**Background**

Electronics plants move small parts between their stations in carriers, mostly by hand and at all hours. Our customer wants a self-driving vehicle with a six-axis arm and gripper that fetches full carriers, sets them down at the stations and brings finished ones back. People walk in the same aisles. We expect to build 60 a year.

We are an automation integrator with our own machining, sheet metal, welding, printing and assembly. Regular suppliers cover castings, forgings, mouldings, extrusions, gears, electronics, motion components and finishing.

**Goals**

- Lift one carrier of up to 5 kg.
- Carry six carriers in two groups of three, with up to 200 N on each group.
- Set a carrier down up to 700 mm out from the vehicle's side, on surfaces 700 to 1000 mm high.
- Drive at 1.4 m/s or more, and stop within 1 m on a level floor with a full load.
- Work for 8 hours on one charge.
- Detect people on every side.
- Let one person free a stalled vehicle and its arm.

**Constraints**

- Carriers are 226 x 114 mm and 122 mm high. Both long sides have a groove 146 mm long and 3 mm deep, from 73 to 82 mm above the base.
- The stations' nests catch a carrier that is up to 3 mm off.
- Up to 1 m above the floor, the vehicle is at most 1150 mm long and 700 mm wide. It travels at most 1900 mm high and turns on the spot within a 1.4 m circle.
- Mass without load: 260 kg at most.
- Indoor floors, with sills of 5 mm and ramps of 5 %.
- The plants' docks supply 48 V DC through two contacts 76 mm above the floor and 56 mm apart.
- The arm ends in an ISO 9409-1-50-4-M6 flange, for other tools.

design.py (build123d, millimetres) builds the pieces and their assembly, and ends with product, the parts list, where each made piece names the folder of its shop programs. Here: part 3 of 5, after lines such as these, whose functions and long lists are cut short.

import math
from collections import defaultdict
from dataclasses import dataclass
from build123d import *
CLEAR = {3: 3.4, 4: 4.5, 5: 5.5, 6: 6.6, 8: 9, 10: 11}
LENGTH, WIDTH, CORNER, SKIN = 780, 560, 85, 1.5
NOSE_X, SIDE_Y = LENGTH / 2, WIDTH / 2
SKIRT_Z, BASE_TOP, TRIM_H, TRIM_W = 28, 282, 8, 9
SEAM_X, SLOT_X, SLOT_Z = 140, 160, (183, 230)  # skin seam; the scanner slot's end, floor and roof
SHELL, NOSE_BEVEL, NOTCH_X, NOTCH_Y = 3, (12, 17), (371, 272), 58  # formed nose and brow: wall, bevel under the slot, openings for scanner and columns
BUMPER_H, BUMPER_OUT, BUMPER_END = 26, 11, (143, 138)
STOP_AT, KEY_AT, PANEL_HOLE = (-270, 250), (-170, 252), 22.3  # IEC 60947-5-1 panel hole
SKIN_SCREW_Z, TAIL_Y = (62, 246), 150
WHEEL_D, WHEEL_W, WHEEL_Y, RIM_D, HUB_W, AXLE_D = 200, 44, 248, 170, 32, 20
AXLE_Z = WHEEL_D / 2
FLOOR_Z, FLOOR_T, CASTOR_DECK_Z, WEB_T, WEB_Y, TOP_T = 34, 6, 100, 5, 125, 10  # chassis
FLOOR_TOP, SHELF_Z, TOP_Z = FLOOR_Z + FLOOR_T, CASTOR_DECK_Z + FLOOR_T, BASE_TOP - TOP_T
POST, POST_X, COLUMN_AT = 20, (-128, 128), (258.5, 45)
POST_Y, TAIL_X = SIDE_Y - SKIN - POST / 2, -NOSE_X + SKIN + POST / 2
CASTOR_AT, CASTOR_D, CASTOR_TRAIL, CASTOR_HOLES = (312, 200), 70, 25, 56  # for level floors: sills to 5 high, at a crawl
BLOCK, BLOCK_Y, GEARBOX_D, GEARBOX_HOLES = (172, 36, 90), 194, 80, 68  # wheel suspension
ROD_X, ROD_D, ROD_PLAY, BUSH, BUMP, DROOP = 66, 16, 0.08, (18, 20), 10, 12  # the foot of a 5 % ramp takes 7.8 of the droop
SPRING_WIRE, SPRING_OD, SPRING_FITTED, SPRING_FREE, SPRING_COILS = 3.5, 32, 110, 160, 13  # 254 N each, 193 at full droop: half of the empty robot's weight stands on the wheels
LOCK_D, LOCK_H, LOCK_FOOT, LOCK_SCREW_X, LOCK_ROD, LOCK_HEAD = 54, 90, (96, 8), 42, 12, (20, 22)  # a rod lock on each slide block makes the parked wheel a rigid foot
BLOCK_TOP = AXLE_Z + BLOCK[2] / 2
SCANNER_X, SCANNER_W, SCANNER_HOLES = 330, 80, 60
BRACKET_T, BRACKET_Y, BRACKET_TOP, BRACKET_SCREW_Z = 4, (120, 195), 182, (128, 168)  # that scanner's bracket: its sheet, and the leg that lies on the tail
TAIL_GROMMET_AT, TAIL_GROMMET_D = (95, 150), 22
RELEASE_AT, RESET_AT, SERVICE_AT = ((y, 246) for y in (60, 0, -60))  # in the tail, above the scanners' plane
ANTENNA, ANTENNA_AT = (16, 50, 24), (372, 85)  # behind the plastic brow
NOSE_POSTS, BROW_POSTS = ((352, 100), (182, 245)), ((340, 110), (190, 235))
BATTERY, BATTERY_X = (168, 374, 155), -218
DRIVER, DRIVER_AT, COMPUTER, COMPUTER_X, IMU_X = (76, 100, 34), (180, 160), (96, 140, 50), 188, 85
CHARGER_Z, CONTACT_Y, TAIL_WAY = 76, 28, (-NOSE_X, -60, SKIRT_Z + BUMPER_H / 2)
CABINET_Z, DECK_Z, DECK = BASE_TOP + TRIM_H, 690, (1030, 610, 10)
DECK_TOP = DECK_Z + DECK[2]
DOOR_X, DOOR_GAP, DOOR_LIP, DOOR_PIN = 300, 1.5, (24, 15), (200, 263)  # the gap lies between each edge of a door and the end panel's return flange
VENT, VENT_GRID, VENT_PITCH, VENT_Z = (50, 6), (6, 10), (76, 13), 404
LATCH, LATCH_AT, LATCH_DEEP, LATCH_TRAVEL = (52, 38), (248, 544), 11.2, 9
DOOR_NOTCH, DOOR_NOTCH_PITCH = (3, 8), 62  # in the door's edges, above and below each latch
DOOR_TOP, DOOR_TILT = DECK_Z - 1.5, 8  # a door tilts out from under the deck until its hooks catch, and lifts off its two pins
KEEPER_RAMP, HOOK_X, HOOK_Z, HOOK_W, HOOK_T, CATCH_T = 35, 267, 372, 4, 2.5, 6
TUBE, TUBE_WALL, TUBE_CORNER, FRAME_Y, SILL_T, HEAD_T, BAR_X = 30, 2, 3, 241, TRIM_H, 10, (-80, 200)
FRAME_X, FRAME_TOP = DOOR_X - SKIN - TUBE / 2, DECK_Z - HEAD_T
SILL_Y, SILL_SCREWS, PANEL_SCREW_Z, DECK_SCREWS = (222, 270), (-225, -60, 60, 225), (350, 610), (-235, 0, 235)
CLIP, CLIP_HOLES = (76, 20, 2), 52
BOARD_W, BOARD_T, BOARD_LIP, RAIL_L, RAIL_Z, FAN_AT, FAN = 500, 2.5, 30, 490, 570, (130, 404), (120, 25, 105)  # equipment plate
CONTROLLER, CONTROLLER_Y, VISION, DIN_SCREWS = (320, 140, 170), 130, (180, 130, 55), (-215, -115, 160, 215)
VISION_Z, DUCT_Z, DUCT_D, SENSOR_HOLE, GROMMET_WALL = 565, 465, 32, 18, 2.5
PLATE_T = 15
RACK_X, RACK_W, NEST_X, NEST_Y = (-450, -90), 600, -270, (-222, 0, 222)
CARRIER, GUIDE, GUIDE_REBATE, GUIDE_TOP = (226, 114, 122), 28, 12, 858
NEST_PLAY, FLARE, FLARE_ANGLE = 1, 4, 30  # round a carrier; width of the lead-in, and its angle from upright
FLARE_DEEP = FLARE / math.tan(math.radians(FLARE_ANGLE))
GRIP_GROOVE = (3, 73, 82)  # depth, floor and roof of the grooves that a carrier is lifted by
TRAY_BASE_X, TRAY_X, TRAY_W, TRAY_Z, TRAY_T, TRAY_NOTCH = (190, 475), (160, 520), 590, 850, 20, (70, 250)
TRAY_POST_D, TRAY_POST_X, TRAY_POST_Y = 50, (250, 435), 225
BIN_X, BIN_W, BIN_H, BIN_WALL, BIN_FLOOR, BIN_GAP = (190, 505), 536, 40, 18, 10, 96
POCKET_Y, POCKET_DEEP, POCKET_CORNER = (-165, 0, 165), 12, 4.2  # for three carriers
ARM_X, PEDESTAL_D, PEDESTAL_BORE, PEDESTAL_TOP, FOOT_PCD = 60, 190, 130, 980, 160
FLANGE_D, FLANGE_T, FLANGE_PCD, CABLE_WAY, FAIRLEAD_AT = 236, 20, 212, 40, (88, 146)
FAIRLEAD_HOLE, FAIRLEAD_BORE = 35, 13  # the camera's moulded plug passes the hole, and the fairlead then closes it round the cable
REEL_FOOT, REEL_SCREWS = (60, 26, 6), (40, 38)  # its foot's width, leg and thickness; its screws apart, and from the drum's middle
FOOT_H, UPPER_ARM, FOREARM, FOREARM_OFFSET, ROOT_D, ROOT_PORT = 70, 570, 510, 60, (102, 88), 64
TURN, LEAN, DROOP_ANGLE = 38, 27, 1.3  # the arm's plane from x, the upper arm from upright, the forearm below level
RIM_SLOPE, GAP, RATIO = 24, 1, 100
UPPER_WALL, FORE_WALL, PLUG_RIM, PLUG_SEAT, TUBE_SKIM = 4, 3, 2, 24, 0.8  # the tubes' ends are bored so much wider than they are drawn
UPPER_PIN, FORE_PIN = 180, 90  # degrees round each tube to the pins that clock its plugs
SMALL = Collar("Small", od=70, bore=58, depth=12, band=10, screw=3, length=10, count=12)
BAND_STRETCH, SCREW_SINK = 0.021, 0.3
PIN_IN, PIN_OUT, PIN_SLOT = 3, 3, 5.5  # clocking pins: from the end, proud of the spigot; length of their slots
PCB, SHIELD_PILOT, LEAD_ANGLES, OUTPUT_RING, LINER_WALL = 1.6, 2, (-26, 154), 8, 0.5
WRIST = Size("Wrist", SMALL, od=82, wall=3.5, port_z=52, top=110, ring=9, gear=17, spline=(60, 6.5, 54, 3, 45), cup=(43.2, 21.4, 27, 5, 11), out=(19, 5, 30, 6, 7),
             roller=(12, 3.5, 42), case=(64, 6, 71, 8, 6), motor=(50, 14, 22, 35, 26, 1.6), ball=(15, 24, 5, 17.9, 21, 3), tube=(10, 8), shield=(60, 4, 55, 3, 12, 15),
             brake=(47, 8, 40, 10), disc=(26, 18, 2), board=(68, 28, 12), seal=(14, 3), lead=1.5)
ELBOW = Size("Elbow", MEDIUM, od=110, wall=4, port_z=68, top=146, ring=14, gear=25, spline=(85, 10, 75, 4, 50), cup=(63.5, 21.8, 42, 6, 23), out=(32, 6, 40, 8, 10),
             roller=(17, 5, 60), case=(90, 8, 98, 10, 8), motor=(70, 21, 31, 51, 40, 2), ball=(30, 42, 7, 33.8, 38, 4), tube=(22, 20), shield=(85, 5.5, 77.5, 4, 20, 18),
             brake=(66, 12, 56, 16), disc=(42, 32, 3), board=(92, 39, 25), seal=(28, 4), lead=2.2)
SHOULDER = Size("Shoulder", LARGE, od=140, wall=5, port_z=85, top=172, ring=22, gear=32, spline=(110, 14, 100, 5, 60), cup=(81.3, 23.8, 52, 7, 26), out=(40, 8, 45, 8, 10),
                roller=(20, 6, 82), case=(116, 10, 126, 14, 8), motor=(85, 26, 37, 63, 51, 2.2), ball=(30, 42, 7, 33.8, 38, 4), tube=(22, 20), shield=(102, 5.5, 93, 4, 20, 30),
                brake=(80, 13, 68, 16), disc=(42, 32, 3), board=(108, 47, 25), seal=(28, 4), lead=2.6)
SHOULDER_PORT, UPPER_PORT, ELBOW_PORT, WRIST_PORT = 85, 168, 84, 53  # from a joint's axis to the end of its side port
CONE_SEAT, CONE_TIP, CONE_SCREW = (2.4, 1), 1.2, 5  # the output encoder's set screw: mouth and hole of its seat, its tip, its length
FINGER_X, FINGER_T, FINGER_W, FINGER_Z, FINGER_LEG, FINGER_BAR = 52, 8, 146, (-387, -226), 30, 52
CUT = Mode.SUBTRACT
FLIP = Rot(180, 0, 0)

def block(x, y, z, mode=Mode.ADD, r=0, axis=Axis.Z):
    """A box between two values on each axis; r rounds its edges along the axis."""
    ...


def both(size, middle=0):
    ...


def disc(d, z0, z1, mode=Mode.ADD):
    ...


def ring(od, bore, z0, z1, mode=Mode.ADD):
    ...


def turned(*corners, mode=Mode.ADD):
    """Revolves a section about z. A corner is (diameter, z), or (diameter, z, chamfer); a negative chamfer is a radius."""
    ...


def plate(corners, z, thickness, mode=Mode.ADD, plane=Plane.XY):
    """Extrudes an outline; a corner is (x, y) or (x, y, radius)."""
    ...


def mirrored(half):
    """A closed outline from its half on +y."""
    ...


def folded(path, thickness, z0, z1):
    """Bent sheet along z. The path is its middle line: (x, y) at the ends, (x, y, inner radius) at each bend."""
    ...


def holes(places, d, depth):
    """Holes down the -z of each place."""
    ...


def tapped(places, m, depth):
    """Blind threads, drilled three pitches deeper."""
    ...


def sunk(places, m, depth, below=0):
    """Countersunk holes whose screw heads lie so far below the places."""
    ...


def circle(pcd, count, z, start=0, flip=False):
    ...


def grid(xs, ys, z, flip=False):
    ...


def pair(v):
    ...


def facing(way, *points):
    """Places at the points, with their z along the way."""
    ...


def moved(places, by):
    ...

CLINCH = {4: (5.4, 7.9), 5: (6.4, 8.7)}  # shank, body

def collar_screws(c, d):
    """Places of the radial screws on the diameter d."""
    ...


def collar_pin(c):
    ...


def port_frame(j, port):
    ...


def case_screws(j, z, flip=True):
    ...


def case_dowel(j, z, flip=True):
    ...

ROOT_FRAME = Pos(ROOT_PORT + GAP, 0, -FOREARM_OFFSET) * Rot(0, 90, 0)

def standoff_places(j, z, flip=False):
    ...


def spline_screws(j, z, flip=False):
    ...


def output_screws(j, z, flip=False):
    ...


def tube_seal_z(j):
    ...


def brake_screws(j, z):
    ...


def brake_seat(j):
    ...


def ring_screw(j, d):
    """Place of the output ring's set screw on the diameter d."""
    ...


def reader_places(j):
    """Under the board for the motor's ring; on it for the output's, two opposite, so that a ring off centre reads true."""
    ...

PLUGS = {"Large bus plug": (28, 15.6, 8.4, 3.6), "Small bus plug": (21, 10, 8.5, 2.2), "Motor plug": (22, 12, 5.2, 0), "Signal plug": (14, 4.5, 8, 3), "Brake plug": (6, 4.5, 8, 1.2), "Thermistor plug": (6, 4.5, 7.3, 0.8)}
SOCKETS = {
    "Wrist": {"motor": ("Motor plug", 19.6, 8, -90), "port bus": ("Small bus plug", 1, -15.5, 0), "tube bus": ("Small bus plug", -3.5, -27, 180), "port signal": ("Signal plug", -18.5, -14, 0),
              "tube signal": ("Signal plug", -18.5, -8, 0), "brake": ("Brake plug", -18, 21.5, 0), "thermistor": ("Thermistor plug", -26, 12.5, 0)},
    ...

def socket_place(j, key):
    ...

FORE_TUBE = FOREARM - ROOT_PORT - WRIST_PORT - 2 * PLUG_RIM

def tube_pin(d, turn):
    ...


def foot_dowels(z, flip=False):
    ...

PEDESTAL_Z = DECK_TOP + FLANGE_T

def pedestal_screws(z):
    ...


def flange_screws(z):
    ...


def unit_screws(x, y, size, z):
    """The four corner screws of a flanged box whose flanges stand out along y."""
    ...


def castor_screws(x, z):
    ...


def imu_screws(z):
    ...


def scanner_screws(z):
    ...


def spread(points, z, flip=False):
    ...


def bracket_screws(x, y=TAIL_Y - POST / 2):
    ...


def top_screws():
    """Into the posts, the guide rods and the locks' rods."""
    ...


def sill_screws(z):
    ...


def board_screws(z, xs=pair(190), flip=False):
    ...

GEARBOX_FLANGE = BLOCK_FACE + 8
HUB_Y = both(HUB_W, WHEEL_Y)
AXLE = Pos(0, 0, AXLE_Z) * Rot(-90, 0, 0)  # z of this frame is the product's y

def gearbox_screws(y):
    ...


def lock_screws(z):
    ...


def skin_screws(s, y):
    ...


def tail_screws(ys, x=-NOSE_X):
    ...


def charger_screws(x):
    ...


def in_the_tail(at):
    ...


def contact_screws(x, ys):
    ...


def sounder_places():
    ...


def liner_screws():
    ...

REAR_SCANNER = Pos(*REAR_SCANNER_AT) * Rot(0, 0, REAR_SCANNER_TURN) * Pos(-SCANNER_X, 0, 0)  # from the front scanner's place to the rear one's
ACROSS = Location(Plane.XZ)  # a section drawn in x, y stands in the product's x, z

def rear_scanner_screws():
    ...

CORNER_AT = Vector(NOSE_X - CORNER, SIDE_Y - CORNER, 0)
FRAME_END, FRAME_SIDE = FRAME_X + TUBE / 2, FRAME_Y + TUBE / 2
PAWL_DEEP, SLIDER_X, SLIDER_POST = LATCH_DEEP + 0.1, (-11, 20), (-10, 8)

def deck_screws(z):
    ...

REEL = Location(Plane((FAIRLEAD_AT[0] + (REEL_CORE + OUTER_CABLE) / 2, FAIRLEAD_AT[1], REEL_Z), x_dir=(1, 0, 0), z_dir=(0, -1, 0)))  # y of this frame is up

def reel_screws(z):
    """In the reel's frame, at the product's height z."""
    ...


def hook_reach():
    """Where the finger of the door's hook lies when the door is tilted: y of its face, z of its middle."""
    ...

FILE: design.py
def make_door_catch():
    x, y, top = HOOK_X + 9, hook_reach()[0], SIDE_Y - SKIN - 0.8
    with BuildPart() as catch:
        plate([(x, FRAME_SIDE), (x + 12, FRAME_SIDE), (x + 6, top, 2), (HOOK_X + 2, top), (HOOK_X + 2, y), (x, y)], -CATCH_T / 2, CATCH_T)
    return catch.part


def end_panel_path():
    x, y, edge = NOSE_X - SKIN / 2, SIDE_Y - SKIN / 2, DOOR_X - SKIN / 2
    return mirrored([(edge, FRAME_Y - 14), (edge, y, SKIN), (x, y, CORNER - SKIN)])


def panel_nuts(x):
    return facing((1, 0, 0), *[(x, y, z) for y in pair(FRAME_Y) for z in PANEL_SCREW_Z])


def clip_screws(x):
    return facing((1, 0, 0), *[(x, y, DECK_Z - 12) for y in both(CLIP_HOLES)])


def make_end_panel():
    with BuildPart() as panel:
        folded(end_panel_path(), SKIN, CABINET_Z, DECK_Z - 0.5)
        holes(panel_nuts(DOOR_X), CLINCH[5][0], SKIN)
        holes(clip_screws(NOSE_X), CLINCH[4][0], SKIN)
    return panel.part


def clip_top_screws(z):
    return grid([NOSE_X + 12], both(CLIP_HOLES - 24), z, True)


def make_deck_clip():
    w, leg, t = CLIP
    with BuildPart() as clip:
        block((NOSE_X, NOSE_X + t), both(w), (DECK_Z - leg, DECK_Z))
        block((NOSE_X, NOSE_X + leg), both(w), (DECK_Z - t, DECK_Z))
        holes(clip_screws(NOSE_X + t) + clip_top_screws(DECK_Z - t), CLEAR[4], t)
    return clip.part


UPRIGHT = Location(Plane.YZ)  # a section drawn in x, y stands in the product's y, z


def door_path():
    y, low, top = SIDE_Y - SKIN / 2, CABINET_Z + SKIN / 2, DOOR_TOP - SKIN / 2
    return [(SIDE_Y - DOOR_LIP[0], low), (y, low, SKIN), (y, top, SKIN), (SIDE_Y - DOOR_LIP[1], top)]


def make_door():
    """Drawn with z along the base, x outward and y up."""
    half, through, lip = DOOR_X - SKIN - DOOR_GAP, (SIDE_Y - 5, SIDE_Y + 1), FRAME_X - TUBE / 2 - 6
    with BuildPart() as door:
        folded(door_path(), SKIN, -half, half)
        for s in (-1, 1):
            for y in ((CABINET_Z - 1, CABINET_Z + 4.5), (DOOR_TOP - 4.5, DECK_Z)):
                block((SIDE_Y - 40, SIDE_Y + 1), y, (s * lip, s * (lip + 2)), CUT)
            block((SIDE_Y - 40, SIDE_Y + 1), (CABINET_Z - 1, CABINET_Z + 3.2), (s * lip, s * half), CUT)
            block((SIDE_Y - 40, SIDE_Y + 1), (DOOR_TOP - 3.2, DECK_Z), (s * lip, s * half), CUT)
            block(through, both(LATCH[1] - 5.6, LATCH_AT[1]), both(LATCH[0] - 5.6, s * LATCH_AT[0]), CUT, r=1.5, axis=Axis.X)
            for y in both(DOOR_NOTCH_PITCH, LATCH_AT[1]):
                block(through, both(DOOR_NOTCH[1], y), both(2 * DOOR_NOTCH[0], s * half), CUT, r=2, axis=Axis.X)
        with BuildSketch(Plane((SIDE_Y, VENT_Z, 0), x_dir=(0, 0, 1), z_dir=(-1, 0, 0))):
            with GridLocations(*VENT_PITCH, *VENT_GRID):
                SlotOverall(*VENT)
        extrude(amount=SKIN, mode=CUT)
        holes(facing((0, -1, 0), *[(DOOR_PIN[1], CABINET_Z, z) for z in pair(DOOR_PIN[0])]), 7, SKIN)
    return door.part


def make_door_latch():
    """Flush slide latch; door face on z = 0, bolt toward +x."""
    w, h = LATCH
    with BuildPart() as latch:
        block(both(w), both(h), (0, 2), r=3)
        block(both(w - 6), both(h - 6), (-LATCH_DEEP, 0), r=2)
        for s in (-1, 1):
            plate([(s * (h / 2 - 3), -SKIN - 0.05), (s * (h / 2 - 2.2), -SKIN - 0.05), (s * (h / 2 - 3), -SKIN - 5)], -6, 12, plane=Plane.YZ)
        block((SLIDER_X[0] - LATCH_TRAVEL, SLIDER_X[1]), both(h - 12), (2 - LATCH_DEEP, 2), CUT, r=2)
        block((SLIDER_POST[0] - LATCH_TRAVEL, SLIDER_POST[1]), both(10), (-LATCH_DEEP, 0), CUT)
    return latch.part


def make_latch_slider():
    with BuildPart() as slider:
        block(SLIDER_X, both(LATCH[1] - 12.2), (2.05 - LATCH_DEEP, 1.5), r=2)
        block(SLIDER_POST, both(9.8), (-PAWL_DEEP, 0))
        block((7, SLIDER_X[1] - 1.5), both(LATCH[1] - 16), (4 - LATCH_DEEP, 2), CUT, r=2)
        holes(pawl_screws(-PAWL_DEEP), 4, 10.5)
    return slider.part


def pawl_screws(z):
    return grid((-6, 3), [0], z, True)


def make_latch_pawl():
    with BuildPart() as pawl:
        block((-12, 38), both(14), (-PAWL_DEEP - 3, -PAWL_DEEP), r=3)
        holes(pawl_screws(-PAWL_DEEP - 3), CLEAR[4], 3)
    return pawl.part


BOARD_TOP = FRAME_TOP - TUBE


def equipment_path():
    low, top = BASE_TOP + BOARD_T / 2, BOARD_TOP - BOARD_T / 2
    return [(BOARD_LIP, low), (BOARD_T / 2, low, BOARD_T), (BOARD_T / 2, top, BOARD_T), (BOARD_LIP, top)]


def fan_screws(y):
    return facing((0, -1, 0), *[(x, y, z) for s in (-1, 1) for x in both(FAN[2], s * FAN_AT[0]) for z in both(FAN[2], FAN_AT[1])])


def vision_screws(z):
    return [VISION_FRAME * p for p in unit_screws(0, 0, VISION, z)]


def din_screws(y):
    return facing((0, -1, 0), *[(x, y, RAIL_Z) for x in DIN_SCREWS])


VISION_FRAME = Location(Plane((30, BOARD_T, VISION_Z), x_dir=(1, 0, 0), z_dir=(0, 1, 0)))
DUCT = facing((0, -1, 0), (0, 0, DUCT_Z))


def make_equipment_plate():
    """Drawn with z along the base, x across it and y up."""
    local = lambda places: [UPRIGHT.inverse() * p for p in places]
    with BuildPart() as part:
        folded(equipment_path(), BOARD_T, *both(BOARD_W))
        for x in pair(FAN_AT[0]):
            with BuildSketch(Plane((0, FAN_AT[1], x), x_dir=(0, 0, 1), z_dir=(1, 0, 0))):
                for row in range(-50, 51, 10):
                    with Locations((0, row)):
                        SlotOverall(round(2 * math.sqrt((FAN[0] / 2 - 3) ** 2 - row ** 2)) - 6, 7)
            extrude(amount=BOARD_T, mode=CUT)
        holes(local(DUCT), DUCT_D, BOARD_T)
        holes(local(fan_screws(0) + din_screws(0) + vision_screws(0)), CLINCH[4][0], BOARD_T)
        holes(local(board_screws(BASE_TOP + BOARD_T) + board_screws(BOARD_TOP, BAR_X)), CLEAR[6], BOARD_T)
    return part.part


def make_fan():
    w, deep, pitch = FAN
    with BuildPart() as fan:
        block(both(w), both(w), (0, deep), r=6)
        ring(w - 4, 44, 3, deep, CUT)
        ring(w - 4, 44, 0, 3, CUT)
        for k in range(4):
            with Locations(Rot(0, 0, 90 * k + 20)):
                block((20, w / 2), both(4), (0, 3))
        with Locations(*circle(76, 7, deep / 2 + 1)):
            Box(36, 26, 1.2, rotation=(35, 0, 0))
        holes(grid(both(pitch), both(pitch), deep), CLEAR[4], deep)
    return fan.part


def make_fan_guard():
    w, deep, pitch = FAN
    with BuildPart() as guard:
        for d in range(34, w, 20):
            ring(d + 2, d - 2, deep, deep + 2)
        for turn in (45, 135):
            with Locations(Rot(0, 0, turn)):
                block(both(pitch * math.sqrt(2) + 9), both(9), (deep, deep + 2), r=4)
        holes(grid(both(pitch), both(pitch), deep + 2), CLEAR[4], 2)
    return guard.part

def make_din_rail():
    """EN 60715 top hat, 35 x 7.5; along x, on z = 0."""
    with BuildPart() as rail:
        plate([(-17.5, 7.5), (-12.5, 7.5), (-12.5, 1), (12.5, 1), (12.5, 7.5), (17.5, 7.5), (17.5, 6.5), (13.5, 6.5), (13.5, 0), (-13.5, 0), (-13.5, 6.5), (-17.5, 6.5)], -RAIL_L / 2, RAIL_L, plane=Plane.YZ)
        holes(grid(DIN_SCREWS, [0], 1), CLEAR[4], 1)
    return rail.part


def din_unit(w, h, deep, ways):
    """A unit that snaps over the rail's edges, with a row of terminals above and below."""
    with BuildPart() as unit:
        block(both(w), both(h), (4, deep * 0.65))
        block(both(w), both(h * 0.55), (4, deep))
        plate([(-17.6, 4), (-16.7, 5.6), (-16.7, 6.45), (-17.55, 6.45), (-17.55, 7.5), (17.55, 7.5), (17.55, 6.45), (16.7, 6.45), (16.7, 5.6), (17.6, 4)], -w / 2, w, CUT, Plane.YZ)
        for s in (-1, 1):
            block(both(w), (s * 19, s * 20.5), (4, 20), CUT)
        holes(grid([(k - (ways - 1) / 2) * w / ways for k in range(ways)], pair(h * 0.39), deep * 0.65), min(5, w / ways - 1.5), 4)
    return unit.part


DIN_UNITS = {"Fuse block": (100, 80, 60, 12), "Contactor": (45, 78, 85, 4), "Safety relay": (23, 100, 110, 4), "Safety controller": (45, 100, 110, 10), "Converter": (55, 110, 100, 4),
             "Terminal block": (62, 60, 45, 12), "Network switch": (40, 110, 85, 2)}


def grommet(hole, t, bore=None):
    """Its flange lies on z = 0, and its lip snaps behind a wall of thickness t."""
    bore = bore or hole - 2 * GROMMET_WALL
    with BuildPart() as part:
        turned((bore, 1.5, -1), (hole + 5, 1.5), (hole + 5, 0), (hole, 0), (hole, -t), (hole + 1.4, -t), (hole - 0.6, -t - 2), (bore, -t - 2, -0.8))
    return part.part


def make_duct_grommet():
    return grommet(DUCT_D, BOARD_T)


def make_tail_grommet():
    return grommet(TAIL_GROMMET_D, SKIN)


def make_harness_grommet():
    return grommet(CABLE_WAY, DECK[2])


def make_sensor_grommet():
    return grommet(SENSOR_HOLE, DECK[2])


def make_fairlead():
    """Its two halves as one piece"""
    return grommet(FAIRLEAD_HOLE, DECK[2], FAIRLEAD_BORE)


# ---- Deck, rack and tray
SENSOR_HOLE_AT = Pos(NEST_X + 60, 0, DECK_TOP)


def rack_screws_on_deck(z):
    return grid((RACK_X[0] + 20, RACK_X[1] - 20), pair(NEST_Y[2] / 2), z)


def tray_screws_on_deck(z):
    return grid((TRAY_BASE_X[0] + 20, TRAY_BASE_X[1] - 20), pair(130), z)


def make_deck():
    with BuildPart() as deck:
        block(both(DECK[0]), both(DECK[1]), (DECK_Z, DECK_TOP), r=6)
        holes([Pos(ARM_X, 0, DECK_TOP)], CABLE_WAY, DECK[2])
        holes([SENSOR_HOLE_AT], SENSOR_HOLE, DECK[2])
        holes([Pos(*FAIRLEAD_AT, DECK_TOP)], FAIRLEAD_HOLE, DECK[2])
        holes(flange_screws(DECK_TOP), CLEAR[10], DECK[2])
        sunk(deck_screws(DECK_TOP), 8, DECK[2])
        holes(rack_screws_on_deck(DECK_TOP) + tray_screws_on_deck(DECK_TOP), 8, DECK[2])
        holes([t * p for t in (Pos(), Rot(0, 0, 180)) for p in clip_top_screws(DECK_Z)], 4, DECK[2])
    return deck.part


PLATE_TOP = DECK_TOP + PLATE_T
GUIDE_BACK = GUIDE - GUIDE_REBATE


def guide_places():
    """The inner corner of each guide's rebate."""
    x, y = CARRIER[0] / 2 + NEST_PLAY, CARRIER[1] / 2 + NEST_PLAY
    return [Pos(NEST_X + sx * x, row + sy * y, PLATE_TOP) * Rot(0, 0, turn) for row in NEST_Y for sx, sy, turn in ((1, 1, 0), (-1, 1, 90), (-1, -1, 180), (1, -1, 270))]


def guide_legs(z):
    """One screw in each leg keeps a guide from turning."""
    middle, end = GUIDE_BACK / 2, GUIDE_BACK / 2 - GUIDE_REBATE
    return [Pos(x, y, z) * FLIP for x, y in ((middle, end), (end, middle))]


def guide_screws(z):
    return [p * leg for p in guide_places() for leg in guide_legs(z - PLATE_TOP)]


def nest_sensors(z):
    return grid([NEST_X], NEST_Y, z)


def make_rack_plate():
    with BuildPart() as part:
        block(RACK_X, both(RACK_W), (DECK_TOP, PLATE_TOP), r=5)
        block(both(150, NEST_X + 15), both(2 * NEST_Y[2] + 70), (DECK_TOP, PLATE_TOP), CUT, r=10)
        sunk(guide_screws(DECK_TOP), 6, PLATE_T, SCREW_SINK)
        sunk(rack_screws_on_deck(PLATE_TOP), 8, PLATE_T)
    return part.part


def make_nest_sensor():
    with BuildPart() as sensor:
        block(both(26), both(18), (0, PLATE_T - 3), r=2)
        disc(10, PLATE_T - 3, PLATE_T - 2)
    return sensor.part


GUIDE_SECTION = [(-GUIDE_REBATE, 0), (0, 0), (0, -GUIDE_REBATE), (GUIDE_BACK, -GUIDE_REBATE), (GUIDE_BACK, GUIDE_BACK), (-GUIDE_REBATE, GUIDE_BACK)]


def cut_flare(x, y, top, r):
    """The lead-in round the mouth of a pocket whose corners have the radius r."""
    with BuildSketch(Plane(((x[0] + x[1]) / 2, (y[0] + y[1]) / 2, top)), mode=Mode.PRIVATE) as mouth:
        RectangleRounded(x[1] - x[0] + 2 * FLARE, y[1] - y[0] + 2 * FLARE, r + FLARE)
    extrude(mouth.sketch, -FLARE_DEEP, taper=FLARE_ANGLE, mode=CUT)


def make_rack_guide():
    """Both faces of the rebate flare at the top."""
    with BuildPart() as guide:
        plate(GUIDE_SECTION, 0, GUIDE_TOP - PLATE_TOP)
        cut_flare((-GUIDE, 0), (-GUIDE, 0), GUIDE_TOP - PLATE_TOP, 1)
        tapped(guide_legs(0), 6, 17)
    return guide.part


def make_carrier():
    (w, deep, high), (sunken, low, top), mouth = CARRIER, GRIP_GROOVE, FINGER_W / 2 + 0.2
    with BuildPart() as carrier:
        block(both(w), both(deep), (0, high), r=2)
        block(both(w - 8), both(deep - 12), (4, high), CUT, r=2)
        for s in (-1, 1):
            plate([(-mouth, s * deep / 2), (sunken - mouth, s * (deep / 2 - sunken)), (mouth - sunken, s * (deep / 2 - sunken)), (mouth, s * deep / 2)], low, top - low, CUT)
    return carrier.part


def tray_posts(z, flip=False):
    return grid(TRAY_POST_X, pair(TRAY_POST_Y), z, flip)


def make_tray_base():
    with BuildPart() as part:
        block(TRAY_BASE_X, both(TRAY_W), (DECK_TOP, PLATE_TOP), r=5)
        block((TRAY_BASE_X[0] + 45, TRAY_BASE_X[1] - 45), both(360), (DECK_TOP, PLATE_TOP), CUT, r=15)
        sunk(tray_posts(DECK_TOP, True), 8, PLATE_T, SCREW_SINK)
        sunk(tray_screws_on_deck(PLATE_TOP), 8, PLATE_T)
    return part.part


def make_tray_post():
    with BuildPart() as post:
        turned((0, PLATE_TOP), (TRAY_POST_D, PLATE_TOP, 0.5), (TRAY_POST_D, TRAY_Z, 0.5), (0, TRAY_Z))
        tapped([Pos(0, 0, TRAY_Z), Pos(0, 0, PLATE_TOP) * FLIP], 8, 18)
    return post.part


TRAY_TOP = TRAY_Z + TRAY_T


def nest_screws(z):
    return grid((BIN_X[0] + 70, BIN_X[1] - 70), pair(170), z)


def make_tray_plate():
    (x0, x1), y, notch = TRAY_X, TRAY_W / 2, TRAY_NOTCH[1] / 2
    with BuildPart() as tray:
        plate(mirrored([(x0, y, 5), (x1, y, 5), (x1, notch, 5), (x1 - TRAY_NOTCH[0], notch, 15)]), TRAY_Z, TRAY_T)
        block((x0 + 55, x1 - TRAY_NOTCH[0] - 50), both(280), (TRAY_Z, TRAY_TOP), CUT, r=15)
        sunk(tray_posts(TRAY_TOP), 8, TRAY_T, SCREW_SINK)
        holes(nest_screws(TRAY_TOP), 6, TRAY_T)
    return tray.part


def tray_pockets():
    return [(both(CARRIER[0] + 2 * NEST_PLAY, sum(BIN_X) / 2), both(CARRIER[1] + 2 * NEST_PLAY, y)) for y in POCKET_Y]


def make_tray_nest():
    floor, top = TRAY_TOP + BIN_FLOOR, TRAY_TOP + BIN_H
    with BuildPart() as nest:
        block(BIN_X, both(BIN_W), (TRAY_TOP, top), r=3)
        block((BIN_X[0] + BIN_WALL, BIN_X[1] - BIN_WALL), both(BIN_W - 2 * BIN_WALL), (floor + POCKET_DEEP, top), CUT, r=10)
        for x, y in tray_pockets():
            block(x, y, (floor, top), CUT, r=POCKET_CORNER)
            cut_flare(x, y, floor + POCKET_DEEP, POCKET_CORNER)
        block(both(BIN_GAP, sum(BIN_X) / 2), both(BIN_W), (floor, top), CUT)
        sunk(nest_screws(floor), 6, BIN_FLOOR)
    return nest.part


# ---- Where each copy stands, which body carries it, and the order in which it goes on
places, bodies, joins, joints, couples, drives, stops, springs, cables = defaultdict(list), defaultdict(list, base=[]), [], [], [], [], [], [], []
X, Y, Z = Vector(1, 0, 0), Vector(0, 1, 0), Vector(0, 0, 1)
HALF_TURN = Rot(0, 0, 180)


def xyz(v):
    return [round(c, 4) for c in Vector(v)]


def point(frame, *p):
    return (frame * Pos(*p)).position


def heading(frame, way):
    return point(frame, way) - frame.position


class Bench:
    """Puts copies on in one frame; the steps are those of the whole product, or of a group that is built aside."""

    def __init__(self, frame=Pos(), body="base", steps=None):
        self.frame, self.body, self.steps = frame, body, [] if steps is None else steps

    def at(self, frame, body=None):
        return Bench(self.frame * frame, body or self.body, self.steps)

    def aside(self, frame=Pos(), body=None):
        return Bench(self.frame * frame, body or self.body)

    def copy(self, name, at=Pos(), body=None):
        places[name].append(self.frame * at)
        bodies[body or self.body].append(copy := f"{name}-{len(places[name])}")
        return copy

    def step(self, copies, way, travel, **words):
        self.steps.append({"put": copies, **(words or {"from": xyz(heading(self.frame, way)), "travel": travel})})
        return copies

    def put(self, name, at=Pos(), way=Z, travel=80, body=None, on=None, how=None, **words):
        copy = self.step([self.copy(name, at, body)], way, travel, **words)[0]
        if on:
            joins.append([copy, on, how])
        return copy

    def many(self, name, ats, way=Z, travel=80, on=None, how=None):
        copies = self.step([self.copy(name, at) for at in ats], way, travel)
        joins.extend([copy, on, how] for copy in copies if on)
        return copies

    def unit(self, parts, at=Pos(), way=Z, travel=80):
        return self.step([self.copy(name, at, body) for name, body in parts], way, travel)

    def screws(self, kind, m, length, ats):
        ways = defaultdict(list)
        for at in ats:
            ways[tuple(xyz(heading(at, Z)))].append(at)
        for way, same in ways.items():
            self.many(f"{kind} screw M{m}x{length}", same, Vector(way), length + 1)

    def group(self, name, bench, way=Z, travel=80):
        self.steps.append({"group": name, "steps": bench.steps})
        self.step([f"@{name}"], way, travel)


def hinge(name, on, moves, frame, limits=None, **words):
    joints.append({"name": name, "type": "hinge", "on": on, "moves": moves, "at": xyz(frame.position), "axis": xyz(heading(frame, Z)), **({"range": limits} if limits else {}), **words})


def slide(name, on, moves, at, way, limits, **words):
    joints.append({"name": name, "type": "slide", "on": on, "moves": moves, "at": xyz(at), "axis": xyz(way), "range": list(limits), **words})


def via(body, frame, *marks):
    """Points of a cable: (x, y, z), or (x, y, z, direction)."""
    return [(body, point(frame, *m[:3]), heading(frame, m[3]) if len(m) > 3 else None) for m in marks]


def back(run):
    return [(body, p, way and -way) for body, p, way in run[::-1]]


def cable(d, run, finish="black rubber"):
    near = [(run[max(k - 1, 0)][1], run[min(k + 1, len(run) - 1)][1]) for k in range(len(run))]
    ways = [way or ((p - a).normalized() if p != a else Vector()) + ((b - p).normalized() if p != b else Vector()) for (_, p, way), (a, b) in zip(run, near)]
    cables.append({"d": d, "finish": finish, "through": [[body, xyz(p), xyz(way.normalized())] for (body, p, _), way in zip(run, ways)]})


def twin(d, run, apart):
    """Plus and minus, side by side."""
    for s, finish in ((1, "red plastic"), (-1, "black plastic")):
        cable(d, [(body, p + apart * (0.55 * d * s), way) for body, p, way in run], finish)


def lay_chassis(shop):
    floor = shop.put("Floor plate")
    posts = {(x, s): shop.put("Side post", Pos(x, s * POST_Y, 0) * Rot(0, 0, 90 - 90 * s), on=floor, how="weld") for x in POST_X for s in (-1, 1)}
    decks = []
    for x, name, s in zip(POST_X, ("Rear castor deck", "Front castor deck"), (-1, 1)):
        wall = shop.put("Bulkhead", Pos(x, 0, 0), X * s, on=floor, how="weld")
        joins.extend([wall, posts[x, side], "weld"] for side in (-1, 1))
        decks.append(shop.put(name, way=X * s, on=wall, how="weld"))
        for y in pair(WEB_Y):
            joins.append([shop.put("Web", Pos(x + s * WEB_T / 2, y, 0) * Rot(0, 0, 90 - 90 * s), X * s, 230, on=wall, how="weld"), decks[-1], "weld"])
    shop.many("Tail post", grid([TAIL_X], pair(TAIL_Y), 0), -X, on=decks[0], how="weld")
    shop.many("Front column", spread([COLUMN_AT], 0), on=decks[1], how="weld")


def lay_running_gear(shop):
    wheels = []
    for sx, end in ((1, "front"), (-1, "rear")):
        for sy, side in ((1, "left"), (-1, "right")):
            name, here = f"{end} {side} castor", shop.at(Pos(sx * CASTOR_AT[0], sy * CASTOR_AT[1], 0) * Rot(0, 0, 90 - 90 * sx))
            axle = Pos(CASTOR_TRAIL, 0, CASTOR_D / 2) * Rot(-90 * sx, 0, 0)
            parts = here.step([here.copy("Castor plate"), here.copy("Castor fork", body=name), here.copy("Castor wheels", axle, f"{name} wheel")], Y * sx * sy, 150)
            hinge(name, "base", name, here.frame * Pos(0, 0, CASTOR_DECK_Z - 15))
            hinge(f"{name} wheel", name, f"{name} wheel", here.frame * axle)
            wheels.append([f"{name} wheel", parts[2]])
        shop.screws("Countersunk", 6, 14, castor_screws(sx * CASTOR_AT[0], SHELF_Z))
    for side, turn in (("left", Pos()), ("right", HALF_TURN)):
        carrier, wheel, here = f"{side} suspension", f"{side} wheel", shop.at(turn)
        unit = here.aside(body=carrier)
        slider = unit.put("Slide block")
        unit.many("Guide bush", grid(pair(ROD_X), [BLOCK_Y], BLOCK_TOP - BUSH[1]), Z, 25, slider, "press")
        unit.many("Guide bush", grid(pair(ROD_X), [BLOCK_Y], BLOCK_TOP - BLOCK[2]), -Z, 25, slider, "press")
        motor = unit.unit([("Wheel motor", carrier), ("Wheel motor shaft", wheel)], way=Y, travel=200)
        unit.screws("Cap", 6, 16, gearbox_screws(GEARBOX_FLANGE - 2))
        lock = unit.unit([("Suspension lock", carrier), ("Lock rod", "base")], travel=20)
        unit.screws("Cap", 5, 16, lock_screws(BLOCK_TOP + LOCK_FOOT[1]))
        turning = unit.at(Pos(), wheel)
        turning.put("Wheel key", travel=10)
        rim = turning.aside(Location(Plane((0, WHEEL_Y, AXLE_Z), x_dir=Z, z_dir=Y)))
        tyre = rim.put("Tyre", travel=50, on=rim.put("Wheel hub"), how="glue")
        turning.group(wheel, rim, Y, 60)
        turning.put("Wheel washer", AXLE * Pos(0, 0, HUB_Y[1]), Y, 30)
        turning.screws("Cap", 8, 16, [AXLE * Pos(0, 0, HUB_Y[1] + 2.5)])
        rods = grid(pair(ROD_X), [BLOCK_Y], 0)
        buffers = here.many("Droop buffer", rods)
        here.group(f"{side} drive", unit, Z, 260)
        coils = here.many("Wheel spring", moved(rods, BLOCK_TOP))
        guides = here.many("Guide rod", rods, Z, 240)
        here.screws("Button", 6, 16, grid(pair(ROD_X), [BLOCK_Y], FLOOR_Z, True))
        slide(carrier, "base", carrier, point(turn, 0, BLOCK_Y, AXLE_Z), Z, (-DROOP, BUMP), holds_by=lock)
        stops.extend([{"joint": carrier, "at": -DROOP, "between": [slider, buffers[0]]}, {"joint": carrier, "at": BUMP, "between": [slider, guides[0]]}])
        springs.extend({"copy": coil, "from": ["base", xyz(point(turn * rod, 0, 0, BLOCK_TOP + SPRING_FITTED))], "to": [carrier, xyz(point(turn * rod, 0, 0, BLOCK_TOP))]} for coil, rod in zip(coils, rods))
        hinge(wheel, carrier, wheel, Pos(point(turn, 0, WHEEL_Y, 0)) * AXLE)
        drives.append({"joint": wheel, "by": motor, "rated": 23, "peak": 69, "speed": 900, "brake": True})
        wheels.append([wheel, tyre])
    return wheels[::-1]


def put_scanner(bench):
    bench.step([bench.copy("Laser scanner"), bench.copy("Scanner window", Pos(SCANNER_X, 0, 0))], Z, 180)


def lay_base(shop):
    shop.put("Inertial unit")
    shop.screws("Cap", 4, 8, imu_screws(FLOOR_TOP + 3))
    for name, x, y, size, m in (("Battery", BATTERY_X, 0, BATTERY, 5), ("Base computer", COMPUTER_X, 0, COMPUTER, 4), *[("Wheel driver", DRIVER_AT[0], y, DRIVER, 4) for y in pair(DRIVER_AT[1])]):
        shop.put(name, Pos(x, y, SHELF_Z), travel=200)
        shop.screws("Cap", m, 8, unit_screws(x, y, size, SHELF_Z + 3))
    liner = shop.aside()
    liner.put("Slot liner")
    for at in sounder_places():
        liner.at(at).put("Sounder", travel=30)
        liner.at(at).put("Sounder nut", way=-Z, travel=25)
    shop.many("Nose spacer", spread(NOSE_POSTS, SHELF_Z))
    nose = shop.put("Nose", way=X, travel=280)
    shop.screws("Button", 5, 10, spread(NOSE_POSTS, SLOT_Z[0]))
    shop.group("liner", liner, Z, 120)
    shop.screws("Button", 4, 8, liner_screws())
    put_scanner(shop)
    shop.screws("Cap", 5, 16, scanner_screws(CASTOR_DECK_Z))
    lid = shop.aside()
    top = lid.put("Top plate")
    lid.many("Brow spacer", spread(BROW_POSTS, TOP_Z, True), -Z, 20)
    brow = lid.aside()
    shell = brow.put("Brow")
    brow.put("Obstacle camera", way=-X, travel=30, on=shell, how="glue")
    brow.many("Antenna", spread([ANTENNA_AT], SLOT_Z[1] + SHELL), Z, 60, shell, "glue")
    lid.group("brow", brow, -Z, 70)
    lid.screws("Button", 5, 10, spread(BROW_POSTS, SLOT_Z[1], True))
    shop.group("lid", lid, Z, 70)
    shop.screws("Countersunk", 8, 20, top_screws())
    skins = {}
    for s, name in ((-1, "Right skin"), (1, "Left skin")):
        side = shop.aside()
        skins[s] = side.put(name)
        outward = lambda x, z: side.at(Location(Plane((x, s * SIDE_Y, z), x_dir=-X * s, z_dir=Y * s)))
        cover = outward(0, 0).put("Wheel cover", Pos(0, 0, -SKIN), -Z, 30, on=skins[s], how="glue")
        side.put("Cover bumper", HALF_TURN if s < 0 else Pos(), Y * s, 20, on=cover, how="glue")
        stop = outward(*STOP_AT).at(Rot(0, 0, 90 + 90 * s))
        stop.put("Stop label", travel=10)
        stop.put("Stop button", travel=20)
        stop.put("Stop contacts", way=-Z, travel=20)
        if s < 0:
            outward(*KEY_AT).put("Key switch", travel=20)
            outward(*KEY_AT).put("Key contacts", way=-Z, travel=20)
        shop.group(name.lower(), side, Y * s, 150)
        shop.screws("Button", 4, 8, skin_screws(s, SIDE_Y) + tail_screws([s * (TAIL_Y + POST / 2)]))
    tail = shop.aside()
    panel = tail.put("Tail panel")
    tail.put("Tail bumper", HALF_TURN, -X, 20, on=panel, how="glue")
    tail.put("Tail grommet", in_the_tail(TAIL_GROMMET_AT), -X, 10, on=panel, how="snap")
    tail.put("Charging block", way=X, travel=20)
    tail.many("Charging contact", grid([0], pair(CONTACT_Y), 0), -X, 20)
    tail.screws("Countersunk", 3, 8, contact_screws(SKIN - NOSE_X - 6, pair(CONTACT_Y)))
    tail.screws("Button", 4, 10, charger_screws(-NOSE_X))
    for at, names in ((RELEASE_AT, ("Release switch", "Release contacts")), (RESET_AT, ("Reset button", "Reset contacts")), (SERVICE_AT, ("Service socket", "Service nut"))):
        for name, way in zip(names, (Z, -Z)):
            tail.at(in_the_tail(at)).put(name, way=way, travel=30)
    shop.group("tail", tail, -X, 60)
    shop.screws("Button", 4, 8, tail_screws(pair(TAIL_Y - POST / 2)))
    shop.put("Front bumper", way=X, travel=280, on=nose, how="glue")
    for s, turn in ((-1, HALF_TURN), (1, Pos(0, 0, 2 * SKIRT_Z + BUMPER_H - 0.5) * Rot(0, 180, 0))):
        shop.put("Rear bumper", turn, (Y * s - X).normalized(), 120, on=skins[s], how="glue")
    for sx, sy, turn in ((1, 1, 0), (-1, 1, 90), (-1, -1, 180), (1, -1, 270)):
        corner, under = shop.at(Pos(sx * CORNER_AT.X, sy * CORNER_AT.Y, 0) * Rot(0, 0, turn) * Pos(-CORNER_AT)), nose if sx > 0 else skins[sy]
        for name in ("Light strip", "Corner lens"):
            corner.put(name, way=(X + Y).normalized(), travel=120, on=under, how="glue")
    lookout = shop.aside()
    lookout.put("Scanner bracket", ACROSS)
    put_scanner(lookout.at(REAR_SCANNER))
    lookout.screws("Cap", 5, 14, rear_scanner_screws())
    shop.group("rear scanner", lookout, -X, 60)
    shop.screws("Cap", 6, 16, bracket_screws(-NOSE_X - BRACKET_T))
    shop.put("Base trim", on=top, how="glue")


DIN_ROW = (("Fuse block", -172), ("Contactor", -97), ("Contactor", -50), ("Converter", 3), ("Safety relay", 45), ("Safety relay", 70), ("Safety controller", 106), ("Terminal block", 162), ("Network switch", 217))
FUSES, FIRST_CONTACTOR, SECOND_CONTACTOR, CONVERTER, RELAY, ARM_RELAY, SAFETY, TERMINALS, SWITCH = range(len(DIN_ROW))


def lay_cabinet(shop):
    frame, catches = shop.aside(), {}
    head = frame.put("Frame head")
    for s, turn in ((1, Pos()), (-1, HALF_TURN)):
        posts = [frame.put("Frame post", Pos(x, s * FRAME_Y, CABINET_Z) * Rot(0, 0, 180 * (x < 0)), -Z, on=head, how="weld") for x in pair(FRAME_X)]
        rail = frame.put("Frame rail", Pos(TUBE / 2 - FRAME_X, s * FRAME_Y, FRAME_TOP - TUBE / 2) * Rot(0, 90, 0), Y * s, on=head, how="weld")
        sill = frame.put("Frame sill", turn, -Z)
        joins.extend([other, post, "weld"] for post in posts for other in (rail, sill))
        for post, sx in zip(posts, (-1, 1)):
            corner = Rot(90 - 90 * s, 90 - 90 * sx, 0)
            frame.put("Latch keeper", Pos(0, 0, LATCH_AT[1]) * corner, Y * s, 30, on=post, how="weld")
            catches[s, sx * s] = frame.put("Door catch", Pos(0, 0, hook_reach()[1]) * corner, Y * s, 30, on=post, how="weld")
    frame.many("Frame bar", grid(BAR_X, [0], 0), -Z, 40, head, "weld")
    for k, turn in enumerate((Pos(), HALF_TURN)):
        frame.at(turn).many("Dowel 6x14", grid(pair(DOOR_PIN[0]), [DOOR_PIN[1]], BASE_TOP), Z, 16, f"Frame sill-{k + 1}", "press")
    shop.group("frame", frame)
    shop.screws("Cap", 8, 16, sill_screws(CABINET_Z))
    board = shop.aside()
    sheet = board.put("Equipment plate", UPRIGHT)
    board.many("Clinch nut M4", [p * FLIP for p in fan_screws(BOARD_T) + din_screws(BOARD_T)], Y, 10, sheet, "press")
    board.many("Clinch nut M4", [p * FLIP for p in vision_screws(-BOARD_T)], -Y, 10, sheet, "press")
    face = lambda x, z, bench=board: bench.at(Location(Plane((x, 0, z), x_dir=X, z_dir=-Y)))
    board.at(DUCT[0]).put("Duct grommet", travel=10, on=sheet, how="snap")
    rail = face(0, RAIL_Z).put("DIN rail")
    board.screws("Button", 4, 6, din_screws(-1))
    for x in pair(FAN_AT[0]):
        face(x, FAN_AT[1]).put("Fan")
        face(x, FAN_AT[1]).put("Fan guard")
    board.screws("Cap", 4, 35, fan_screws(-FAN[1] - 2))
    board.at(VISION_FRAME).put("Vision computer")
    board.screws("Cap", 4, 8, vision_screws(3))
    shop.group("equipment", board, X, 700)
    shop.screws("Cap", 6, 10, board_screws(BASE_TOP + BOARD_T) + board_screws(BOARD_TOP - BOARD_T, BAR_X, True))
    for name, x in DIN_ROW:
        face(x, RAIL_Z, shop).put(name, travel=290, on=rail, how="snap")
    shop.step([shop.copy("Arm controller", Pos(0, CONTROLLER_Y, BASE_TOP))], Z, 0, path=[[0, 0, 20], [0, 260, 0]])
    shop.screws("Cap", 6, 10, unit_screws(0, CONTROLLER_Y, CONTROLLER, BASE_TOP + 3))
    reel = shop.step([shop.copy("Cable reel", REEL), shop.copy("Reel drum", REEL, "reel drum")], Z, 0, path=[[0, 0, -35], [0, 220, 0]])
    shop.step([shop.copy("Cap screw M5x14", REEL * p) for p in reel_screws(FRAME_TOP - REEL_FOOT[2])], Z, 0, path=[[0, 0, -55], [250, 0, 0]])
    hinge("reel drum", "base", "reel drum", REEL, holds_by=reel)  # its own spring winds it back to its rest stop
    for name, turn in (("front", Pos()), ("rear", HALF_TURN)):
        end = shop.aside(turn)
        panel = end.put("End panel")
        end.many("Clinch nut M5", panel_nuts(DOOR_X), X, 10, panel, "press")
        end.many("Clinch nut M4", [p * FLIP for p in clip_screws(NOSE_X - SKIN)], -X, 10, panel, "press")
        shop.at(turn).group(f"{name} panel", end, X, 120)
        for s in (-1, 1):
            here = shop.at(turn)
            here.step([here.copy("Cap screw M5x8", p * FLIP) for p in panel_nuts(FRAME_END - TUBE_WALL) if p.position.Y * s > 0], X, 0, path=[xyz(heading(turn, w)) for w in (X * -40, Y * 100 * s)])
    for name, side, turn in (("left", 1, Pos()), ("right", -1, HALF_TURN)):
        leaf, bolts = shop.aside(turn, f"{name} door"), [f"{name} door latch {k}" for k in (1, 2)]
        door = leaf.put("Door", UPRIGHT)
        hinge(leaf.body, "base", leaf.body, turn * facing(-X, (0, SIDE_Y, CABINET_Z))[0], [0, DOOR_TILT], after=dict.fromkeys(bolts, LATCH_TRAVEL), holds_by="hand", lifts_off=True)
        for s, bolt in zip((-1, 1), bolts):
            hook = leaf.put("Door hook", Pos(0, 0, HOOK_Z) * Rot(0, 90 - 90 * s, 0), -Y, 30, on=door, how="weld")
            stops.append({"joint": leaf.body, "at": DOOR_TILT, "between": [hook, catches[side, s]]})
            latch = leaf.at(Location(Plane((s * LATCH_AT[0], SIDE_Y, LATCH_AT[1]), x_dir=X * s, z_dir=Y)), bolt)
            unit = latch.unit([("Door latch", leaf.body), ("Latch slider", bolt)], travel=20)
            latch.put("Latch pawl", way=-Z, travel=20)
            latch.screws("Button", 4, 12, pawl_screws(-PAWL_DEEP - 3))
            joins.append([unit[0], door, "snap"])
            slide(bolt, leaf.body, bolt, point(latch.frame, 0, 0, -LATCH_DEEP / 2), heading(latch.frame, -X), (0, LATCH_TRAVEL), holds_by=unit)  # its own spring keeps it shut
            stops.extend({"joint": bolt, "at": end, "between": unit} for end in (0, LATCH_TRAVEL))
        shop.group(leaf.body, leaf, Z, 420)


def lay_deck(shop):
    deck = shop.put("Deck")
    shop.screws("Countersunk", 8, 20, deck_screws(DECK_TOP))
    for turn in (Pos(), HALF_TURN):
        shop.at(turn).put("Deck clip", way=X, travel=150)
        shop.at(turn).screws("Button", 4, 8, clip_screws(NOSE_X + CLIP[2]) + clip_top_screws(DECK_Z - CLIP[2]))
    for name, at in (("Harness grommet", Pos(ARM_X, 0, DECK_TOP)), ("Sensor grommet", SENSOR_HOLE_AT), ("Fairlead", Pos(*FAIRLEAD_AT, DECK_TOP))):
        shop.put(name, at, travel=20, on=deck, how="snap")
    column = shop.aside(Pos(ARM_X, 0, 0))
    tube = column.put("Pedestal")
    column.put("Pedestal flange", way=-Z)
    column.screws("Countersunk", 8, 35, moved(pedestal_screws(DECK_TOP), -SCREW_SINK))
    column.many("Dowel 6x14", foot_dowels(PEDESTAL_TOP - 8), Z, 20, tube, "press")
    shop.group("pedestal", column)
    shop.screws("Cap", 10, 40, flange_screws(PEDESTAL_Z))
    rack = shop.aside()
    rack.put("Rack plate")
    rack.many("Rack guide", guide_places())
    rack.screws("Countersunk", 6, 30, moved(guide_screws(DECK_TOP), -SCREW_SINK))
    shop.group("rack", rack)
    shop.screws("Countersunk", 8, 25, rack_screws_on_deck(PLATE_TOP))
    shop.many("Nest sensor", nest_sensors(DECK_TOP), Z, 30, deck, "glue")
    shop.many("Carrier", nest_sensors(PLATE_TOP), Z, 160, "Rack plate-1", "rests")
    stand = shop.aside()
    stand.put("Tray base")
    stand.many("Tray post", tray_posts(0))
    stand.screws("Countersunk", 8, 30, moved(tray_posts(DECK_TOP, True), -SCREW_SINK))
    shop.group("tray stand", stand)
    shop.screws("Countersunk", 8, 25, tray_screws_on_deck(PLATE_TOP))
    shop.put("Tray plate")
    shop.screws("Countersunk", 8, 35, moved(tray_posts(TRAY_TOP), -SCREW_SINK))
    shop.put("Tray nest")
    shop.screws("Countersunk", 6, 20, nest_screws(TRAY_TOP + BIN_FLOOR))


TORQUE = {"Shoulder": (210, 433, 120), "Elbow": (100, 204, 180), "Wrist": (31, 70, 180)}  # rated and peak N m, degrees a second; the gears pass 70 to 74 % of their motors' torque


def lay_joint(name, j, casting, frame, link, out_frame, out_link, limits, carried):
    """Builds one joint aside. link carries its housing, out_link its output; carried: the housing is the side that moves."""
    n, rotor, m = j.name, f"{name} rotor", j.shield[3]
    drive = Bench(frame, link)
    spin, out = drive.at(Pos(), rotor), Bench(out_frame, out_link, drive.steps)
    kind, braked = "Wrist" if j is WRIST else "Large", "J1" if name == "J1" else n
    bearing = [(f"{kind} rotor bearing inner ring", rotor), (f"{kind} rotor bearing outer ring", link)]
    case = drive.put(f"{n} motor case")
    drive.put(f"{kind} shaft seal", Pos(0, 0, j.motor_case_z + 1), on=case, how="press")
    stator = drive.unit([(f"{n} stator", link), (f"{n} windings", link)])[0]
    spindle = spin.aside()  # both bearings, by their inner rings, and the brake's hub are pressed on with the shaft's far end on the anvil; the outer rings slide into case and end shield
    shaft = spindle.put(f"{n} rotor shaft")
    front = spindle.unit(bearing, Pos(0, 0, j.front_z), -Z)
    magnets = spindle.put(f"{n} rotor", on=shaft, how="glue")
    rear = spindle.unit(bearing, Pos(0, 0, j.rear_z))
    rear_end = spindle.at(Pos(), link)  # end shield and brake go into the motor case with the rotor
    rear_end.put(f"{kind} wave washer", Pos(0, 0, j.rear_z + j.ball[2]))
    rear_end.put(f"{n} end shield")
    hub = rear_end.unit([(f"{braked} brake", link), (f"{braked} brake hub", rotor)])[1]
    rear_end.screws("Cap", m, j.brake[3], brake_screws(j, brake_seat(j)))
    drive.group(rotor, spindle)
    joins.extend([[stator, case, "glue"], [front[0], shaft, "press"], [rear[0], shaft, "press"], [hub, shaft, "press"]])
    drive.many(f"{kind} board standoff", standoff_places(j, j.brake_z))
    spin.put(f"{n} motor encoder ring", on=shaft, how="glue")
    wave = spin.put(f"{n} wave generator", way=-Z, on=shaft, how="press")
    spin.put(f"{kind} tube seal", Pos(0, 0, tube_seal_z(j)), -Z, 10, on=wave, how="press")
    drive.put(f"{n} circular spline", way=-Z)
    drive.put(f"{n} gear case", way=-Z)
    clocked = max(circle(0, j.out[3], 0), key=lambda turn: heading(out_frame * turn, Y).dot(heading(frame * Rot(0, 0, 10), Y)))  # a key reaches the encoder's set screw over the bridge
    tube = out.put(f"{n} cable tube", clocked, -Z, j.tube_top + 5)
    cup = out.put(f"{n} flexspline", way=-Z)
    drive.step([out.copy(f"{n} output bearing inner ring"), drive.copy(f"{n} output bearing outer ring")], -Z, 40)
    drive.screws("Cap", *j.spline[3:], spline_screws(j, j.roller[1], True))
    flange = out.put(f"{n} output flange", way=-Z, travel=30)
    out.screws("Cap", *j.out[1:3], output_screws(j, -j.out[4], True))
    out.put(f"{n} cable liner", way=-Z, travel=j.tube_top + 15, on=tube, how="glue")

    joint = Bench(frame, link)
    joint.many("Dowel 3x10", moved(case_dowel(j, j.case[1]), -5), -Z, 15, joint.put(casting), "press")
    joint.group(f"{name} drive", drive, -Z, j.tube_top + 5)
    joint.screws("Cap", j.collar.screw, j.case[3], case_screws(j, j.collar.screw + 0.3))
    Bench(out_frame, out_link, joint.steps).many("Dowel 3x10", moved(collar_pin(j.collar), PIN_OUT - 10), X, 15, flange, "press")
    card = joint.aside()
    board = card.put(f"{n} drive board", Pos(0, 0, j.board_z))
    for at in reader_places(j):
        card.put("Encoder reader", at, heading(at, Z), 10, on=board, how="solder")
    for key, (plug, *_) in SOCKETS[n].items():
        card.put(plug, socket_place(j, key), travel=10, on=board, how="solder")
    joint.group(f"{name} board", card)
    joint.many(f"{n} cap standoff", standoff_places(j, j.board_z + PCB))
    top = Bench(out_frame * clocked, out_link, joint.steps)
    top.put(f"{n} output encoder ring")
    top.many("Encoder set screw", ring_screw(j, j.tube[0] - 0.5 + 2 * CONE_SCREW - CONE_SEAT[0] + CONE_TIP), Y, 8)
    lid = joint.aside()
    lid.put(f"{n} trim ring", way=-Z, on=lid.put(f"{n} cap"), how="glue")
    joint.group(f"{name} cap", lid, Z, 100)
    joint.screws("Button", m, 8, standoff_places(j, j.pillar_top + 3))

    hinge(name, *((out_link, link) if carried else (link, out_link)), frame * Pos(0, 0, j.roller[0] / 2), limits)
    hinge(rotor, link, rotor, frame * Pos(0, 0, j.stack_z))
    couples.append({"follows": rotor, "drive": name, "ratio": RATIO if carried else -RATIO, "between": [wave, cup], "unit": True})
    drives.append({"joint": name, "by": [stator, magnets], **dict(zip(("rated", "peak", "speed"), TORQUE[n])), "brake": True})
    lay_joint_leads(j, frame, link)
    return joint


RED, BLACK, GREY, YELLOW, ORANGE = (f"{colour} plastic" for colour in ("red", "black", "grey", "yellow", "orange"))

def wire_end(j, key, aside=0):
    """Where a wire leaves its plug, and which way."""
    (length, w, h, _), at = PLUGS[SOCKETS[j.name][key][0]], socket_place(j, key)
    p, way = ((length / 2, aside, h / 2), X) if w > 5 else ((aside, 0, h), Z)
    return *point(at, *p), heading(at, way)


def wire(j, side, s):
    """Plug and size of the harness's plus (s = 1), minus (-1) or signal cable (0)."""
    key = f"{side} {'bus' if s else 'signal'}"
    return key, PLUGS[SOCKETS[j.name][key][0]][3]


def lay_joint_leads(j, frame, link):
    """The motor's leads come up past the board's flat; those of brake and thermistor round its far edge."""
    top, flat, rim, notch = j.board_z + PCB, j.board[1], j.board[0] / 2 + 2, (j.motor[0] + j.shield[0]) / 4
    out_of_notch = lambda turn, y: via(link, frame * Rot(0, 0, turn), (j.motor[0] / 2 - j.motor[5] - 1, y, j.shield_z - 4.5, X), (notch, y, j.shield_z + 2, Z))
    for s in (-1, 0, 1):
        end, x = wire_end(j, "motor", 3.5 * s), flat + 1 + j.lead / 2
        y = -0.42 * flat + 1.1 * j.lead * s
        cable(j.lead, out_of_notch(LEAD_ANGLES[0], 1.05 * j.lead * s) + via(link, frame, (x, y, j.board_z - 1, Z), ((x + end[0]) / 2 - 1, y + 1, top + 2.2 * j.lead + 1)) + back(via(link, frame, end)), ORANGE)
    for key in ("brake", "thermistor"):
        plug, x, y, _ = SOCKETS[j.name][key]
        (*_, h, d), turn, r = PLUGS[plug], math.degrees(math.atan2(y, x)), math.hypot(x, y)
        side = frame * Rot(0, 0, turn)
        start = via(link, side, (j.brake[0] / 2, 0, j.brake_z + 3, X)) if key == "brake" else out_of_notch(LEAD_ANGLES[1], 0)
        twin(d, start + via(link, side, (rim, 0, j.board_z - 1, Z), (rim, 0, top + h, Z), ((rim + r) / 2, 0, top + h + (rim - r) / 2, -X), (r, 0, top + h, -Z)), heading(side, Y))


def down_the_tube(j, frame, link, out_link, s):
    """From the board's plug over the encoder, down the cable tube and out of the output flange."""
    key, d = wire(j, "tube", s)
    end, r, top = wire_end(j, key, 0.55 * d * s), 3 * d, j.tube_top - 0.8 * d
    x, y = 0.55 * d * s, -0.7 * d if s else 1.6
    over = [(end[0] - r + x, end[1] + r, end[2] + 0.8 * r), (x, y - r, top + r, Y)] if s else [((end[0] + x) / 2, (end[1] + y) / 2, top + r)]
    return via(link, frame, end, *over, (x, y, top, -Z)) + via(out_link, frame, (x, y, j.roller[0], -Z), (x, y, -1, -Z))


def out_of_the_port(j, frame, link, s):
    """From the board's plug over its flat, down beside the motor, and into the side port."""
    key, d = wire(j, "port", s)
    end, r, top = wire_end(j, key, 0.55 * d * s), 3 * d, j.board_z + PCB
    x, y, z = j.shield[0] / 2 + d / 2 + 1.2, 0.55 * d * s, j.port_z + (-0.7 * d if s else 1.6)
    lane = y - 1.3 * d if s else d
    over = [(x - r, lane - r, top + 9 + d / 2)] if s else [(end[0] + r, end[1] - 3, top + 14.5, X), (x - r, lane - r, top + 13.5)]
    return via(link, frame, end, *over, (x, lane, top, -Z), (x, lane, z + r + 8, -Z), (x + r, y, z, X))


def harness(j, side, run):
    """Plus, minus and the signal cable; run gives the way of each."""
    for s, finish in ((1, RED), (-1, BLACK), (0, GREY)):
        cable(wire(j, side, s)[1], run(s), finish)


def close_collar(shop, c, frame, link):
    here = Bench(frame, link, shop.steps)
    here.screws("Countersunk", c.screw, c.length, collar_screws(c, c.seat - 2 * SCREW_SINK))
    here.put(f"{c.name} band", in_place="wound")  # a closed ring that waits on the link and is rolled into its seat


def lay_tube(name, c, wall, turn, start, length, link):
    """A tube with a pinned plug bonded in each end; start is the frame of the collar that it leaves."""
    bench, seat = Bench(start, link), PLUG_RIM - GAP
    tube = bench.put(f"{name} tube", Pos(0, 0, seat))
    end = Pos(0, 0, length + 2 * seat) * FLIP * Rot(0, 0, 2 * turn)
    for k, at in enumerate((Pos(), end)):
        pinned = bench.aside(at)
        plug = pinned.put(f"{name} plug")
        pinned.many("Dowel 3x10", moved(collar_pin(c), PIN_OUT - 10), X, 15, plug, "press")
        pinned.many("Dowel 3x8", moved(tube_pin(c.od - 1.4, turn), -8), heading(Rot(0, 0, turn), X), 15, plug, "press")
        bench.at(at).group(f"{name} plug {k + 1}", pinned, -Z)
        joins.append([plug, tube, "glue"])
    return bench, start * end


ARM = Pos(ARM_X, 0, 0) * Rot(0, 0, TURN)  # x lies in the arm's plane, y along the shoulder's axis
SEAM_1 = ARM * Pos(0, 0, PEDESTAL_TOP + FOOT_H)


def frame_at(origin, x, z):
    return Location(Plane(origin, x_dir=heading(ARM, x), z_dir=heading(ARM, z)))


UPPER_WAY = Vector(math.sin(math.radians(LEAN)), 0, math.cos(math.radians(LEAN)))
FORE_WAY = Vector(-math.cos(math.radians(DROOP_ANGLE)), 0, -math.sin(math.radians(DROOP_ANGLE)))
J1 = SEAM_1 * Rot(0, 0, 90)
PORT_1 = J1 * port_frame(SHOULDER, SHOULDER_PORT)
J2 = frame_at(PORT_1.position, UPPER_WAY, Y)
PORT_2 = J2 * port_frame(SHOULDER, UPPER_PORT)
J3 = frame_at(point(J2, UPPER_ARM, 0, SHOULDER.port_z - ELBOW.port_z), -UPPER_WAY, Y)
ROOT = frame_at(J3.position, FORE_WAY, Y)
J4 = frame_at(point(ROOT, FOREARM, 0, WRIST.port_z - FOREARM_OFFSET), -FORE_WAY, -Y)
J5 = frame_at(J4.position + heading(ARM, (-WRIST.port_z, WRIST_PORT + GAP, 0)), -Y, X)
J6 = frame_at(J5.position + heading(ARM, (-WRIST_PORT - GAP, 0, -WRIST.port_z)), X, Z)
WRIST_OUT = port_frame(WRIST, WRIST_PORT)
HAND = Pos(J6.position)
ELBOW_BEND = 90 + DROOP_ANGLE + LEAN


def lay_forearm():
    wrist = Bench()
    for name, frame, link, out, out_link, limit in (("J4", J4, "forearm", J5 * WRIST_OUT, "wrist 1", 180), ("J5", J5, "wrist 1", J6 * WRIST_OUT, "wrist 2", 180), ("J6", J6, "wrist 2", HAND, "hand", 360)):
        wrist.at(frame).group(name, lay_joint(name, WRIST, "Wrist housing", frame, link, out, out_link, list(pair(limit)), False), -X)
        if name != "J4":
            close_collar(wrist, SMALL, frame * WRIST_OUT, link)
    forearm = Bench(ROOT, "forearm")
    forearm.put("Forearm root")
    forearm.group("forearm tube", lay_tube("Forearm", SMALL, FORE_WALL, FORE_PIN, ROOT * ROOT_FRAME, FORE_TUBE, "forearm")[0], X)
    close_collar(forearm, SMALL, ROOT * ROOT_FRAME, "forearm")
    forearm.group("wrist", wrist, X)
    close_collar(forearm, SMALL, J4 * WRIST_OUT, "forearm")
    return forearm
